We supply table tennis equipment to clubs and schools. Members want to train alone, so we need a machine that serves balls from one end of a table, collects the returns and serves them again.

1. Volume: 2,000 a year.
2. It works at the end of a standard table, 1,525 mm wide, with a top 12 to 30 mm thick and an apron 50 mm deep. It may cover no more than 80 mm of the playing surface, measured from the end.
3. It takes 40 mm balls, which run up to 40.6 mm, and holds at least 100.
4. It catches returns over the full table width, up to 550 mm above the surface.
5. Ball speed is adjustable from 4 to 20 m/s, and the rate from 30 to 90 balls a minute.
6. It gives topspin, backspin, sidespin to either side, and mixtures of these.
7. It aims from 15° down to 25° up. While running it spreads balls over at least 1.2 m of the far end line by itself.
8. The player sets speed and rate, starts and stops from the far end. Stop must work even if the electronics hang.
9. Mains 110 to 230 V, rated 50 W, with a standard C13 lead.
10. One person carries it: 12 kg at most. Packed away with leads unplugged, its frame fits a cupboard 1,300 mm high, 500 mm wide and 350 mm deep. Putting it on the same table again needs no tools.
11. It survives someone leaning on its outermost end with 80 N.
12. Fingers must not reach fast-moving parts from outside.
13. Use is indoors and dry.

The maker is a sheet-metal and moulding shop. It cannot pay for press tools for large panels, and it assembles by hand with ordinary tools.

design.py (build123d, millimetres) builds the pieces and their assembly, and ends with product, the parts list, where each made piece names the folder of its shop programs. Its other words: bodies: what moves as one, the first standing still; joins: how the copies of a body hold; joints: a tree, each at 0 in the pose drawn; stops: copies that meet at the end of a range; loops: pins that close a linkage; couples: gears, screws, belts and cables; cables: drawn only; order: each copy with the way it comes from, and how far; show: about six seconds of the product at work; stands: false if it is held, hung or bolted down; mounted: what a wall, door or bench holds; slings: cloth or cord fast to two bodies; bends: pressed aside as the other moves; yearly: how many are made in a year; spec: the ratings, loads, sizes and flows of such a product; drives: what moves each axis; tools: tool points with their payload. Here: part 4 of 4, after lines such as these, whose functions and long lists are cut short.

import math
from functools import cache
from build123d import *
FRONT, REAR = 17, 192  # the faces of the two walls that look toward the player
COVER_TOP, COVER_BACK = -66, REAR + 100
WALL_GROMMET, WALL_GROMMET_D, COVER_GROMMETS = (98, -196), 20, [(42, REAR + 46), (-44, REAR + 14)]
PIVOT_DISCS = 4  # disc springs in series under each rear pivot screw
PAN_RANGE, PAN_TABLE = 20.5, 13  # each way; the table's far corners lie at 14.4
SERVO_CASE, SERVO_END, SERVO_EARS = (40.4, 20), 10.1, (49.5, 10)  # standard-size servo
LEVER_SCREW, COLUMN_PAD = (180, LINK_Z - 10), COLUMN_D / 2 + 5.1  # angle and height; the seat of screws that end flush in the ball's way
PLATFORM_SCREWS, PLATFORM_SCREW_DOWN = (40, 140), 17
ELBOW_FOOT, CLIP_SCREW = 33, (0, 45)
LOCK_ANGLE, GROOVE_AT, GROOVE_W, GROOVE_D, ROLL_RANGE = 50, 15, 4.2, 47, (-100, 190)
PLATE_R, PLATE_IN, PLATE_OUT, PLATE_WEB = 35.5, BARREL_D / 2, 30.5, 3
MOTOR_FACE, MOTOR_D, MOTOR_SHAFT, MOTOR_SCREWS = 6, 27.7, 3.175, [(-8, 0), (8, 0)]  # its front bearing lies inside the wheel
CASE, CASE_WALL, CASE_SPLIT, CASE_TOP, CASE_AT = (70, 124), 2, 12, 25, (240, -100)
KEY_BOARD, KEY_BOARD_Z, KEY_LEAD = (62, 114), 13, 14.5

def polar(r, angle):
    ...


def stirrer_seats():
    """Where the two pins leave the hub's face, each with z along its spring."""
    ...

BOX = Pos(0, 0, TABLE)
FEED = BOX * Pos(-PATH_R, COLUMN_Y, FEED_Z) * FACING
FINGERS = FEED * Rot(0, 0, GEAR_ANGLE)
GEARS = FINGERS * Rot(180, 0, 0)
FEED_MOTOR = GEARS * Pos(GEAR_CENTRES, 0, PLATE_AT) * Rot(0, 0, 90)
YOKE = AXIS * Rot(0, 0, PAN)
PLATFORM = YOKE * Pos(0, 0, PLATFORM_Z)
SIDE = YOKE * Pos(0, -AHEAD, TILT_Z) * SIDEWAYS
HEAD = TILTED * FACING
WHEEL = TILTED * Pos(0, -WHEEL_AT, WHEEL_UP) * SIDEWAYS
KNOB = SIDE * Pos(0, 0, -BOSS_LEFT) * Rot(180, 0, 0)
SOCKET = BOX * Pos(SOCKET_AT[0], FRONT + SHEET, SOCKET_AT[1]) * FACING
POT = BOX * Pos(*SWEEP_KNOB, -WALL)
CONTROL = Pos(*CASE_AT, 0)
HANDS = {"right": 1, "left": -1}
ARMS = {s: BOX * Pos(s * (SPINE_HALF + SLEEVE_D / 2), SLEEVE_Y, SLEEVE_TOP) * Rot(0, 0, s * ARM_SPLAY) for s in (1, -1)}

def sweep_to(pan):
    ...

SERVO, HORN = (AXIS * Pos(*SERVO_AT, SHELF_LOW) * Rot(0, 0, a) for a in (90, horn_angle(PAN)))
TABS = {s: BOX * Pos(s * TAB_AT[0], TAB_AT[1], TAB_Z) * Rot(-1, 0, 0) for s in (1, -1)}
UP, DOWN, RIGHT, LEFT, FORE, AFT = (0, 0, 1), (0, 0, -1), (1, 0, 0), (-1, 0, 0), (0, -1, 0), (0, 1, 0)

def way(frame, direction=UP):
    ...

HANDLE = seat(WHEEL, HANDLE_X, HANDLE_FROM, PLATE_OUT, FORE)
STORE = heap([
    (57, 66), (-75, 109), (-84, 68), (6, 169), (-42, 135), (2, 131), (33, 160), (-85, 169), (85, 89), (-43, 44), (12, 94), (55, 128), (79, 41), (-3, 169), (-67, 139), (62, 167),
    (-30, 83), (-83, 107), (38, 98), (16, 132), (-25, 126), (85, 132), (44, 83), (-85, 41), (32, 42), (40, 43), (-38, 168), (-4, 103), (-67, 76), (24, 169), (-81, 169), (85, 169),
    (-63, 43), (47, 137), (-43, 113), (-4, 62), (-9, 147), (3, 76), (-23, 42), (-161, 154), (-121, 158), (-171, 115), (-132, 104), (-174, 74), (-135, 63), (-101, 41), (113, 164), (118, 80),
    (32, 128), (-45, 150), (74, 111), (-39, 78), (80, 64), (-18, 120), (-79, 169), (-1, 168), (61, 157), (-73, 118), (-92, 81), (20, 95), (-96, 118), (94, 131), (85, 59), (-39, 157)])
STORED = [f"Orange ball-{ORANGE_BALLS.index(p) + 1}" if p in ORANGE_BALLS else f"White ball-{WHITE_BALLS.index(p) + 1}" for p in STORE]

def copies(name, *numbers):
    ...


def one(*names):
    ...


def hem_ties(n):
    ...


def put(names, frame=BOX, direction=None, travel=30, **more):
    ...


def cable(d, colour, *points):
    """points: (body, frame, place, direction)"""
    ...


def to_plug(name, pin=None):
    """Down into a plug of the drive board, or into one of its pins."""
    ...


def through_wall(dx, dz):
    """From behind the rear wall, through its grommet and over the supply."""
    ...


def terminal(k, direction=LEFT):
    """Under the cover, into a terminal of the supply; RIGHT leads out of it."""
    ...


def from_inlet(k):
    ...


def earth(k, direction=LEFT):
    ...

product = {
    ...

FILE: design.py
    # Mains, 110 to 230 V: inlet with fuse and two-pole switch to the supply. Earth goes to a stud on the welded frame, and on by a bond to a stud on the base plate.
    # The mains leads are long enough to lower the base 100 mm; the bond is the longest.
    # 12 V, 4.2 A: supply to the drive board (J1, fuse 4 A), which makes 5 V for its controller, the sweep knob and the control box.
    # 12 V motor rail: through relay K1, which a latch in the control box holds by a wire of its own. The stop key, or a pulled lead, drops it with no software between.
    # Launch motor, 2.5 A: transistor Q1, a shunt by which a stall is cut in half a second, resettable fuse F2, plug J2; the cable climbs beside the column and pushes on to the motor's tabs.
    # Feed motor, 0.5 A: H-bridge U3, limited to 0.6 A, with a shunt that senses a jam, plug J3. Sweep servo, 0.3 A and 1.5 A stalled: resettable fuse F3, plug J4.
    # Sweep knob: analogue input, plug J5. Control box: serial line and run wire, plug J6.
    "cables": [
        *[cable(2, colour, *from_inlet(k), ("frame", BOX, (64, 76 + 3 * k, -186), LEFT), ("frame", BOX, (26 - 4 * k, 56, -184), (-0.3, -1, -0.3)),
            ("frame", BOX, (22 + 4 * k, 36, -206), DOWN), ("frame", BOX, (33 + 7 * k, 56, -220), (0.3, 1, 0)), terminal(k)) for k, colour in enumerate(("brown", "blue"))],
        cable(2, "green", *from_inlet(2), ("frame", BOX, (85, 71, -206), UP), ("frame", BOX, (74, 68, -196), LEFT), ("frame", BOX, (60, 48, -204), (-0.2, -1, -0.4)), earth(0)),
        cable(2, "green", earth(1, RIGHT), ("frame", BOX, (-10, 28, -184), LEFT), ("frame", BOX, (-56, 30, -206), DOWN), ("frame", BOX, (-20, 34, -230), RIGHT), earth(2)),
        cable(2, "green", earth(3, RIGHT), ("frame", BOX, (65, 42, -227), (0.2, 1, 0.2)), ("frame", BOX, (57, 66, -222), (-0.2, 1, 0)), terminal(2)),
        *[cable(1.8, colour, terminal(4 - k, RIGHT), ("frame", BOX, (72 - 9 * k, 68, -212), UP), ("frame", BOX, (44, 74 - 3 * k, -200), LEFT), to_plug("supply", k))
            for k, colour in enumerate(("red", "black"))],
        *[cable(1.3, colour, ("head", WHEEL, (0, y, MOTOR_FACE + 42), UP), ("head", WHEEL, (5, y / 2 - 8, 58), (0.5, -0.87, 0)), ("head", WHEEL, (*polar(19, -60), 48), DOWN)) for colour, y in (("red", -9), ("black", 9))],
        cable(4, "black", ("head", WHEEL, (*polar(19, -60), 48), DOWN), ("head", WHEEL, (*polar(28, -60), PLATE_OUT + 1.75), (0.5, -0.87, 0)),
              ("head", WHEEL, (26, -62, PLATE_OUT + 2), (0.2, -1, -0.3)), ("column", YOKE, (8, -76, 104), (-0.75, 0, -0.7)), ("column", YOKE, (-46, -70, 76), LEFT),
              ("column", YOKE, (-94, -48, 118), (-0.05, 0.3, 1)), ("column", YOKE, (-74, -8, 164), (0.6, 0.7, 0.25)),
                  ("column", PLATFORM, (-8, CLIP_SCREW[1] + 10, 3.2), RIGHT), ("column", PLATFORM, (8, CLIP_SCREW[1] + 10, 3.2), RIGHT),
              ("column", YOKE, (56, 44, 90), (0, -0.2, -1)), ("frame", BOX, (*COVER_GROMMETS[0], COVER_TOP + 4), DOWN), ("frame", BOX, (*COVER_GROMMETS[0], COVER_TOP - 4), DOWN),
              ("frame", BOX, (48, 218, -85), (0.5, -1, 0)), ("frame", BOX, (78, 204, -86), RIGHT), ("frame", BOX, (104, 218, -130), DOWN), *through_wall(4, 2), to_plug("wheel")),
        *[cable(1.4, colour, ("frame", FEED_MOTOR, (x, -7, -59.5), (0, -1, 0)), ("frame", BOX, (76, 214 + k * 2, -202), RIGHT), *through_wall(-1 + 1.6 * k, -4),
            to_plug("feed", k)) for k, (colour, x) in enumerate((("red", -11), ("black", 11)))],
        *[cable(1.2, colour, ("frame", SERVO, (SERVO_END - 0.5, 1.3 - 1.3 * k, -22.7), RIGHT), ("frame", BOX, (71 + 1.3 * k, 274, -134), DOWN),
            ("frame", BOX, (85 + 1.3 * k, 236, -184), (0.3, -1, -0.4)), *through_wall(-5.5 + 1.3 * k, -1), to_plug("sweep", k)) for k, colour in enumerate(("brown", "red", "orange"))],
        *[cable(1, colour, ("frame", POT, (x, -16.5, -2.4), DOWN), ("frame", BOX, (*COVER_GROMMETS[1], -30), DOWN)) for colour, x in (("black", -5), ("white", 0), ("red", 5))],
        cable(3, "grey", ("frame", BOX, (*COVER_GROMMETS[1], -30), DOWN), ("frame", BOX, (*COVER_GROMMETS[1], COVER_TOP - 6), DOWN),
            ("frame", BOX, (-46, REAR + 10, -89), DOWN), ("frame", BOX, (-36, REAR + 8, -99.3), RIGHT), ("frame", BOX, (-20, REAR + 7, -101), RIGHT), ("frame", BOX, (60, REAR + 10, -112), (1, 0.3, -0.3)),
              ("frame", BOX, (94, 218, -165), DOWN), *through_wall(-1, 4), to_plug("knob")),
        cable(4, "grey", ("frame", SOCKET, (0, 0, -11), DOWN), ("frame", BOX, (-88, 64, -202), AFT), ("frame", BOX, (-66, 90, -196), RIGHT), ("frame", BOX, (-58, 66, -198), (-0.5, -1, 0)), to_plug("keys")),
        # 3 m long, to reach the player
        cable(4, "black", ("frame", SOCKET, (0, 0, 37), UP), ("frame", Pos(), (-20, -70, 4), RIGHT), ("frame", Pos(), (130, -10, 2), (1, 0.5, 0)),
            ("frame", CONTROL, (0, CASE[1] / 2 + 6, CASE_SPLIT - 1.75), FORE),
              ("frame", CONTROL, (0, CASE[1] / 2 - 6, CASE_SPLIT - 1.75), FORE), ("frame", CONTROL, (0, KEY_LEAD + 16, 4.6), FORE),
                  ("frame", CONTROL, (0, KEY_LEAD, KEY_BOARD_Z - 6), (0, -1, 0.6))),
    ],
    "order": [
        put("Rear wall"), put(copies("Pivot nut", 1, 2), BOX, AFT), put(copies("Housing nut", 1, 2, 3, 4), BOX, FORE), put(one("Upper shelf", "Lower shelf"), BOX, AFT),
        put("Side wall", BOX, RIGHT), put(copies("Side wall", 2), BOX, LEFT), put("Scoop", BOX, FORE, 180),
        {"group": "front", "steps": [put("Spine"), put("Arm sleeve", BOX, RIGHT), put(copies("Arm sleeve", 2), BOX, LEFT), put("Front wall", BOX, AFT), put("Cross rail", BOX, AFT),
            put(copies("Pivot nut", 3, 4) + one("Earth stud"), BOX, FORE)]},
        put(["@front"], BOX, FORE, 40),
        {"group": "plate", "steps": [put("Table plate"), put("Table pad", BOX, DOWN)]},
        put(["@plate"], BOX, UP, 40), put(copies("Hinge washer", 1, 2), BOX, UP), put("Hinge pin", BOX, RIGHT, 90),
        put(copies("Hinge clip", 1, 2), BOX, UP, 12), put("Hinge cap", BOX, RIGHT), put(copies("Hinge cap", 2), BOX, LEFT),
        *[step for n, s in ((1, 1), (2, -1)) for step in (
            {"group": f"arm {n}", "steps": [put(copies("Table arm", n)), put(copies("Arm pin", n + 2), ARMS[s], (s, 0, 0))]},
            put([f"@arm {n}"], BOX, DOWN, 70), put(copies("Arm pin", n), ARMS[s], FORE))],
        put(copies("Pad nut", 1, 2), BOX, UP), put(copies("Pressure pad", 1, 2), BOX, UP),
        put(one("Sweep motor", "Sweep motor shaft"), BOX, UP, 40), put(copies("Servo screw", 1, 2, 3, 4), BOX, UP, 15), put("Servo horn", BOX, UP, 10), put("Horn screw", BOX, UP, 15),
        {"group": "feeder", "steps": [
            put("Rear feed housing"), put("Feed bush", FEED, UP), put(copies("Feed bush", 2), FEED, DOWN), put("Feed shaft", FEED, UP, 70), put("Delivery wheel", FEED, UP),
            {"group": "stirrer", "steps": [put("Stirrer hub"), *[put(copies(name, n), FINGERS * place, UP) for name in ("Stirrer pin", "Stirring spring")
                for n, place in enumerate(stirrer_seats(), 1)]]},
            put(["@stirrer"], FEED, UP), put("Stirrer screw", FINGERS, FORE, 14),
            {"group": "feed drive", "steps": [put("Gear plate"), put(one("Feed motor", "Feed motor shaft"), FEED, UP), put(copies("Gear motor screw", 1, 2, 3), FEED, DOWN)]},
            put(["@feed drive"], FEED, DOWN, 100), put(copies("Gear plate screw", 1, 2), FEED, DOWN), put("Pinion", FEED, DOWN), put("Main gear", FEED, DOWN),
                put("Shaft clip", GEARS, FORE, 12),
            put("Front feed housing", FEED, UP, 100)]},
        put(["@feeder"], BOX, AFT, 160), put(copies("Housing screw", 1, 2, 3, 4), BOX, AFT, 60),
        put("Column bush", path=[[0, 0, 6], [0, 90, 0]]), put(copies("Column bush", 2), path=[[0, 0, -6], [0, 90, 0]]),
        {"group": "lever", "steps": [put("Sweep lever"), put("Lever insert", BOX, UP)]}, put(["@lever"], BOX, AFT, 90),
        put(one("Sweep potentiometer", "Potentiometer shaft"), path=[[0, 0, -22], [0, 60, 0]]), put("Potentiometer nut", BOX, UP), put("Sweep knob", BOX, UP),
        put("Column", BOX, UP, 120), put("Column screw", YOKE, (*polar(1, LEVER_SCREW[0]), 0), 12), put("Sweep link", BOX, UP, 10), put(copies("Link screw", 1, 2), BOX, UP, 15),
        *[step for n, hand in enumerate(HANDS, 1) for step in (put(f"{hand.title()} rod holder", BOX, AFT), put(copies("Rod insert", n), BOX, AFT))],
        put(copies("Holder screw", 1, 2, 3, 4), BOX, FORE),
        put("Wall grommet", BOX, AFT, 10), put("Mains inlet", BOX, FORE, 45), put("Control socket", path=[[0, 27, 0], [0, 0, -50]]), put("Socket nut", BOX, FORE, 15),
        put("Inlet boot", path=[[0, 17, 0], [0, 0, -70]]), *[put(copies(name, n), BOX, AFT, 18) for n in (1, 2) for name in ("Earth terminal", "Earth washer", "Earth nut")],
        *[{"group": f"{hand} tray", "steps": [
            put(f"{hand.title()} trough"), {"group": f"{hand} strap", "steps": [put(buckle), put(copies("Strap", n), in_place="threaded")]}, put([f"@{hand} strap"], BOX, AFT),
            put(copies("Strap washer", n), BOX, AFT), put(copies("Strap rivet", n), BOX, FORE)]} for n, (hand, buckle) in enumerate(zip(HANDS, ("Buckle plug", "Buckle socket")), 1)],
        *[put([f"@{hand} tray"], BOX, UP, 100) for hand in HANDS], put(copies("Pivot washer", 1, 2) + copies("Front washer", 1, 2), BOX, UP),
        *[put(copies("Pivot spring", k, k + PIVOT_DISCS), BOX, FORE) for k in range(1, PIVOT_DISCS + 1)],
        put(copies("Rear pivot screw", 1, 2), BOX, FORE), put(copies("Pivot screw", 1, 2), BOX, AFT),

        {"group": "yoke", "steps": [
            {"group": "elbow", "steps": [put("Left elbow"), put("Right elbow", YOKE, RIGHT), put(copies("Elbow screw", 1, 2), YOKE, RIGHT)]},
            put("Platform"), put(["@elbow"], BOX, UP), put("Cable clip", BOX, UP), put(copies("Platform screw", 1, 2, 3), BOX, UP),
            {"group": "trunnions", "steps": [
                put("Tilt body"), put("Tilt stop pin", SIDE, UP), put("Trunnion bush", SIDE, UP), put("Cheek", SIDE, UP), put("Trunnion washer", SIDE, UP),
                    put("Trunnion screw", SIDE, UP), put("Right boss", SIDE, UP),
                put("Friction washer", SIDE, DOWN), put(copies("Cheek", 2), SIDE, DOWN), put(copies("Trunnion bush", 2), SIDE, DOWN), put("Left boss", SIDE, DOWN),
                {"group": "knob", "steps": [put("Tilt knob"), put("Knob bolt", KNOB, UP, 50), put("Knob disc", KNOB, UP)]}, put(["@knob"], KNOB, UP, 40)]},
            put(["@trunnions"], YOKE, FORE, 100), put(copies("Cheek screw", 1, 2, 3, 4), BOX, DOWN)]},
        put(["@yoke"], BOX, UP, 40), *[put(copies("Column screw", n), YOKE, (*polar(1, a), 0), 12) for n, a in enumerate(PLATFORM_SCREWS, 2)],
        {"group": "net", "steps": [
            put(one("Upper net")), put("Upright tape", BOX, FORE), put(copies("Upright tape", 2), BOX, FORE), put("Lower net", BOX, AFT),
                put(copies("Wing net", 1, 2), BOX, AFT), put(one("Foot tape", "Sill tape", "Brow tape", "Stay tape"), BOX, FORE), put("Top tape", BOX, AFT),
            put(copies("Hem tape", 1, 2), BOX, FORE), put(copies("Net tab", 1, 2), BOX, DOWN),
            put(copies("Rod pocket", 1, 2), BOX, FORE), put("Side net", BOX, RIGHT), put(copies("Side net", 2), BOX, LEFT),
            put("Side tape", BOX, LEFT), put(copies("Side tape", 2), BOX, RIGHT)]},
        put(["@net"], path=[[0, 0, 30], [0, -250, 0]]), put(copies("Tape rivet", 1, 2), BOX, FORE), put(copies("Tab screw", 1, 2), TABS[1], UP),
        *[step for n, s in ((1, 1), (2, -1)) for step in (put(copies("Net washer", 2 * n - 1, 2 * n), BOX, (-s, 0, 0)), put(copies("Net rivet", 2 * n - 1, 2 * n), BOX, (s, 0, 0)),
            put(hem_ties(n), in_place="tied"))],
        *[step for n in (1, 2) for step in ({"group": f"rod {n}", "steps": [put(copies("Net rod", n)), put(copies("Rod ring", n), BOX, FORE, 200)]}, put([f"@rod {n}"], BOX, AFT, 220))],
        put(copies("Rod keeper", 1, 2), BOX, AFT), put(copies("Keeper screw", 1, 2, 3, 4), BOX, AFT), put(copies("Rod screw", 1, 2), BOX, AFT), put(copies("Rod cap", 1, 2), BOX, FORE),
        {"group": "head", "steps": [
            put("Barrel"), put("Friction pad", HEAD, AFT, 55), put("Spin collar", HEAD, DOWN, 50), put("Check spring", HEAD, AFT), put("Check spring screw", HEAD, AFT),
            {"group": "launcher", "steps": [
                put("Motor plate"), put(one("Launch motor", "Launch motor shaft"), WHEEL, UP, 40), put(copies("Launch motor screw", 1, 2), WHEEL, DOWN),
                    put("Motor cover", WHEEL, UP, 45), put(copies("Motor cover screw", 1, 2), WHEEL, UP, 45),
                {"group": "wheel", "steps": [put("Wheel hub"), put("Launch wheel tyre", WHEEL, DOWN)]}, put(["@wheel"], WHEEL, DOWN), put("Wheel screw", WHEEL, AFT),
                put("Wheel guard", WHEEL, DOWN, 45), put(copies("Guard screw", 1, 2), WHEEL, UP), put("Handle", HANDLE, UP), put("Handle screw", HANDLE, UP, 45)]},
            put(["@launcher"], path=[way(WHEEL, (0, 0, 4.5)), way(WHEEL, (0, 100, 0))]), put(copies("Motor plate screw", 1, 2), WHEEL, UP)]},
        put(["@head"], HEAD, UP, 60), put("Barrel retainer", HEAD, FORE, 17), put("Spin lock screw", HEAD, (*polar(1, LOCK_ANGLE), 0), 20),
        # The head's lead is laid and plugged in before the base and the cover go on
        {"group": "electrics", "steps": [
            put("Base plate"), put(copies("Standoff", 1, 2, 3, 4) + copies("Earth stud", 2), BOX, DOWN),
            *[put(copies(name, n), BOX, UP) for n in (3, 4) for name in ("Earth terminal", "Earth washer", "Earth nut")],
            put("Power supply", BOX, UP), put(copies("Supply screw", 1, 2, 3, 4), BOX, DOWN), put("Drive board", BOX, UP), put(copies("Board screw", 1, 2, 3, 4), BOX, UP),
            put(copies("Foot", 1, 2, 3, 4), BOX, DOWN)]},
        put(["@electrics"], BOX, DOWN, 50), put(copies("Base screw", 1, 2, 3, 4, 5, 6), BOX, DOWN),
        put("Rear cover", BOX, AFT, 130), put(copies("Cover screw", 1, 2), BOX, RIGHT), put(copies("Cover screw", 3, 4), BOX, LEFT), put(copies("Cover grommet", 1, 2), BOX, UP, 12),
        {"group": "control", "steps": [put("Control top"), put("Display window", BOX, UP), put("Keypad", BOX, DOWN), put("Key board", BOX, DOWN),
            put("Control base", BOX, DOWN), put(copies("Control screw", 1, 2, 3, 4), BOX, DOWN)]},
        put(["@control"], BOX, FORE, 100), put("Control plug", BOX, FORE),
        put("Waiting ball", HEAD, UP, 80), *[put([name], BOX, UP, round(30 - z)) for name, (_, _, z) in zip(STORED, STORE)],
    ],
    "show": [
        {"move": {"tilt lock": -180, "spin lock": -180}, "seconds": 0.4},
        {"move": {"tilt": -24, "roll": 90}, "seconds": 1.2},
        {"move": {"tilt": 0, "roll": 0}, "seconds": 1},
        {"move": {"tilt lock": 0, "spin lock": 0}, "seconds": 0.4},
        *[step for k, pan in enumerate((PAN_TABLE, PAN_TABLE / 3, -PAN_TABLE / 3, -PAN_TABLE), 1) for step in (
            {"move": {"wheel": 2000 * k - 600, "feed": 90 * k - 27, "sweep": sweep_to(pan)}, "seconds": 0.56, "steady": True},
            {"move": {"wheel": 2000 * k, "feed": 90 * k, "shot": 500}, "seconds": 0.24, "steady": True},
            {"move": {"shot": 0}, "seconds": 0.01})],
    ],
    "stands": False,
    "mounted": ["Table pad-1", *copies("Pressure pad", 1, 2)],
    "spec": {"grams": 10300, "volts": 230, "watts": 50},
}
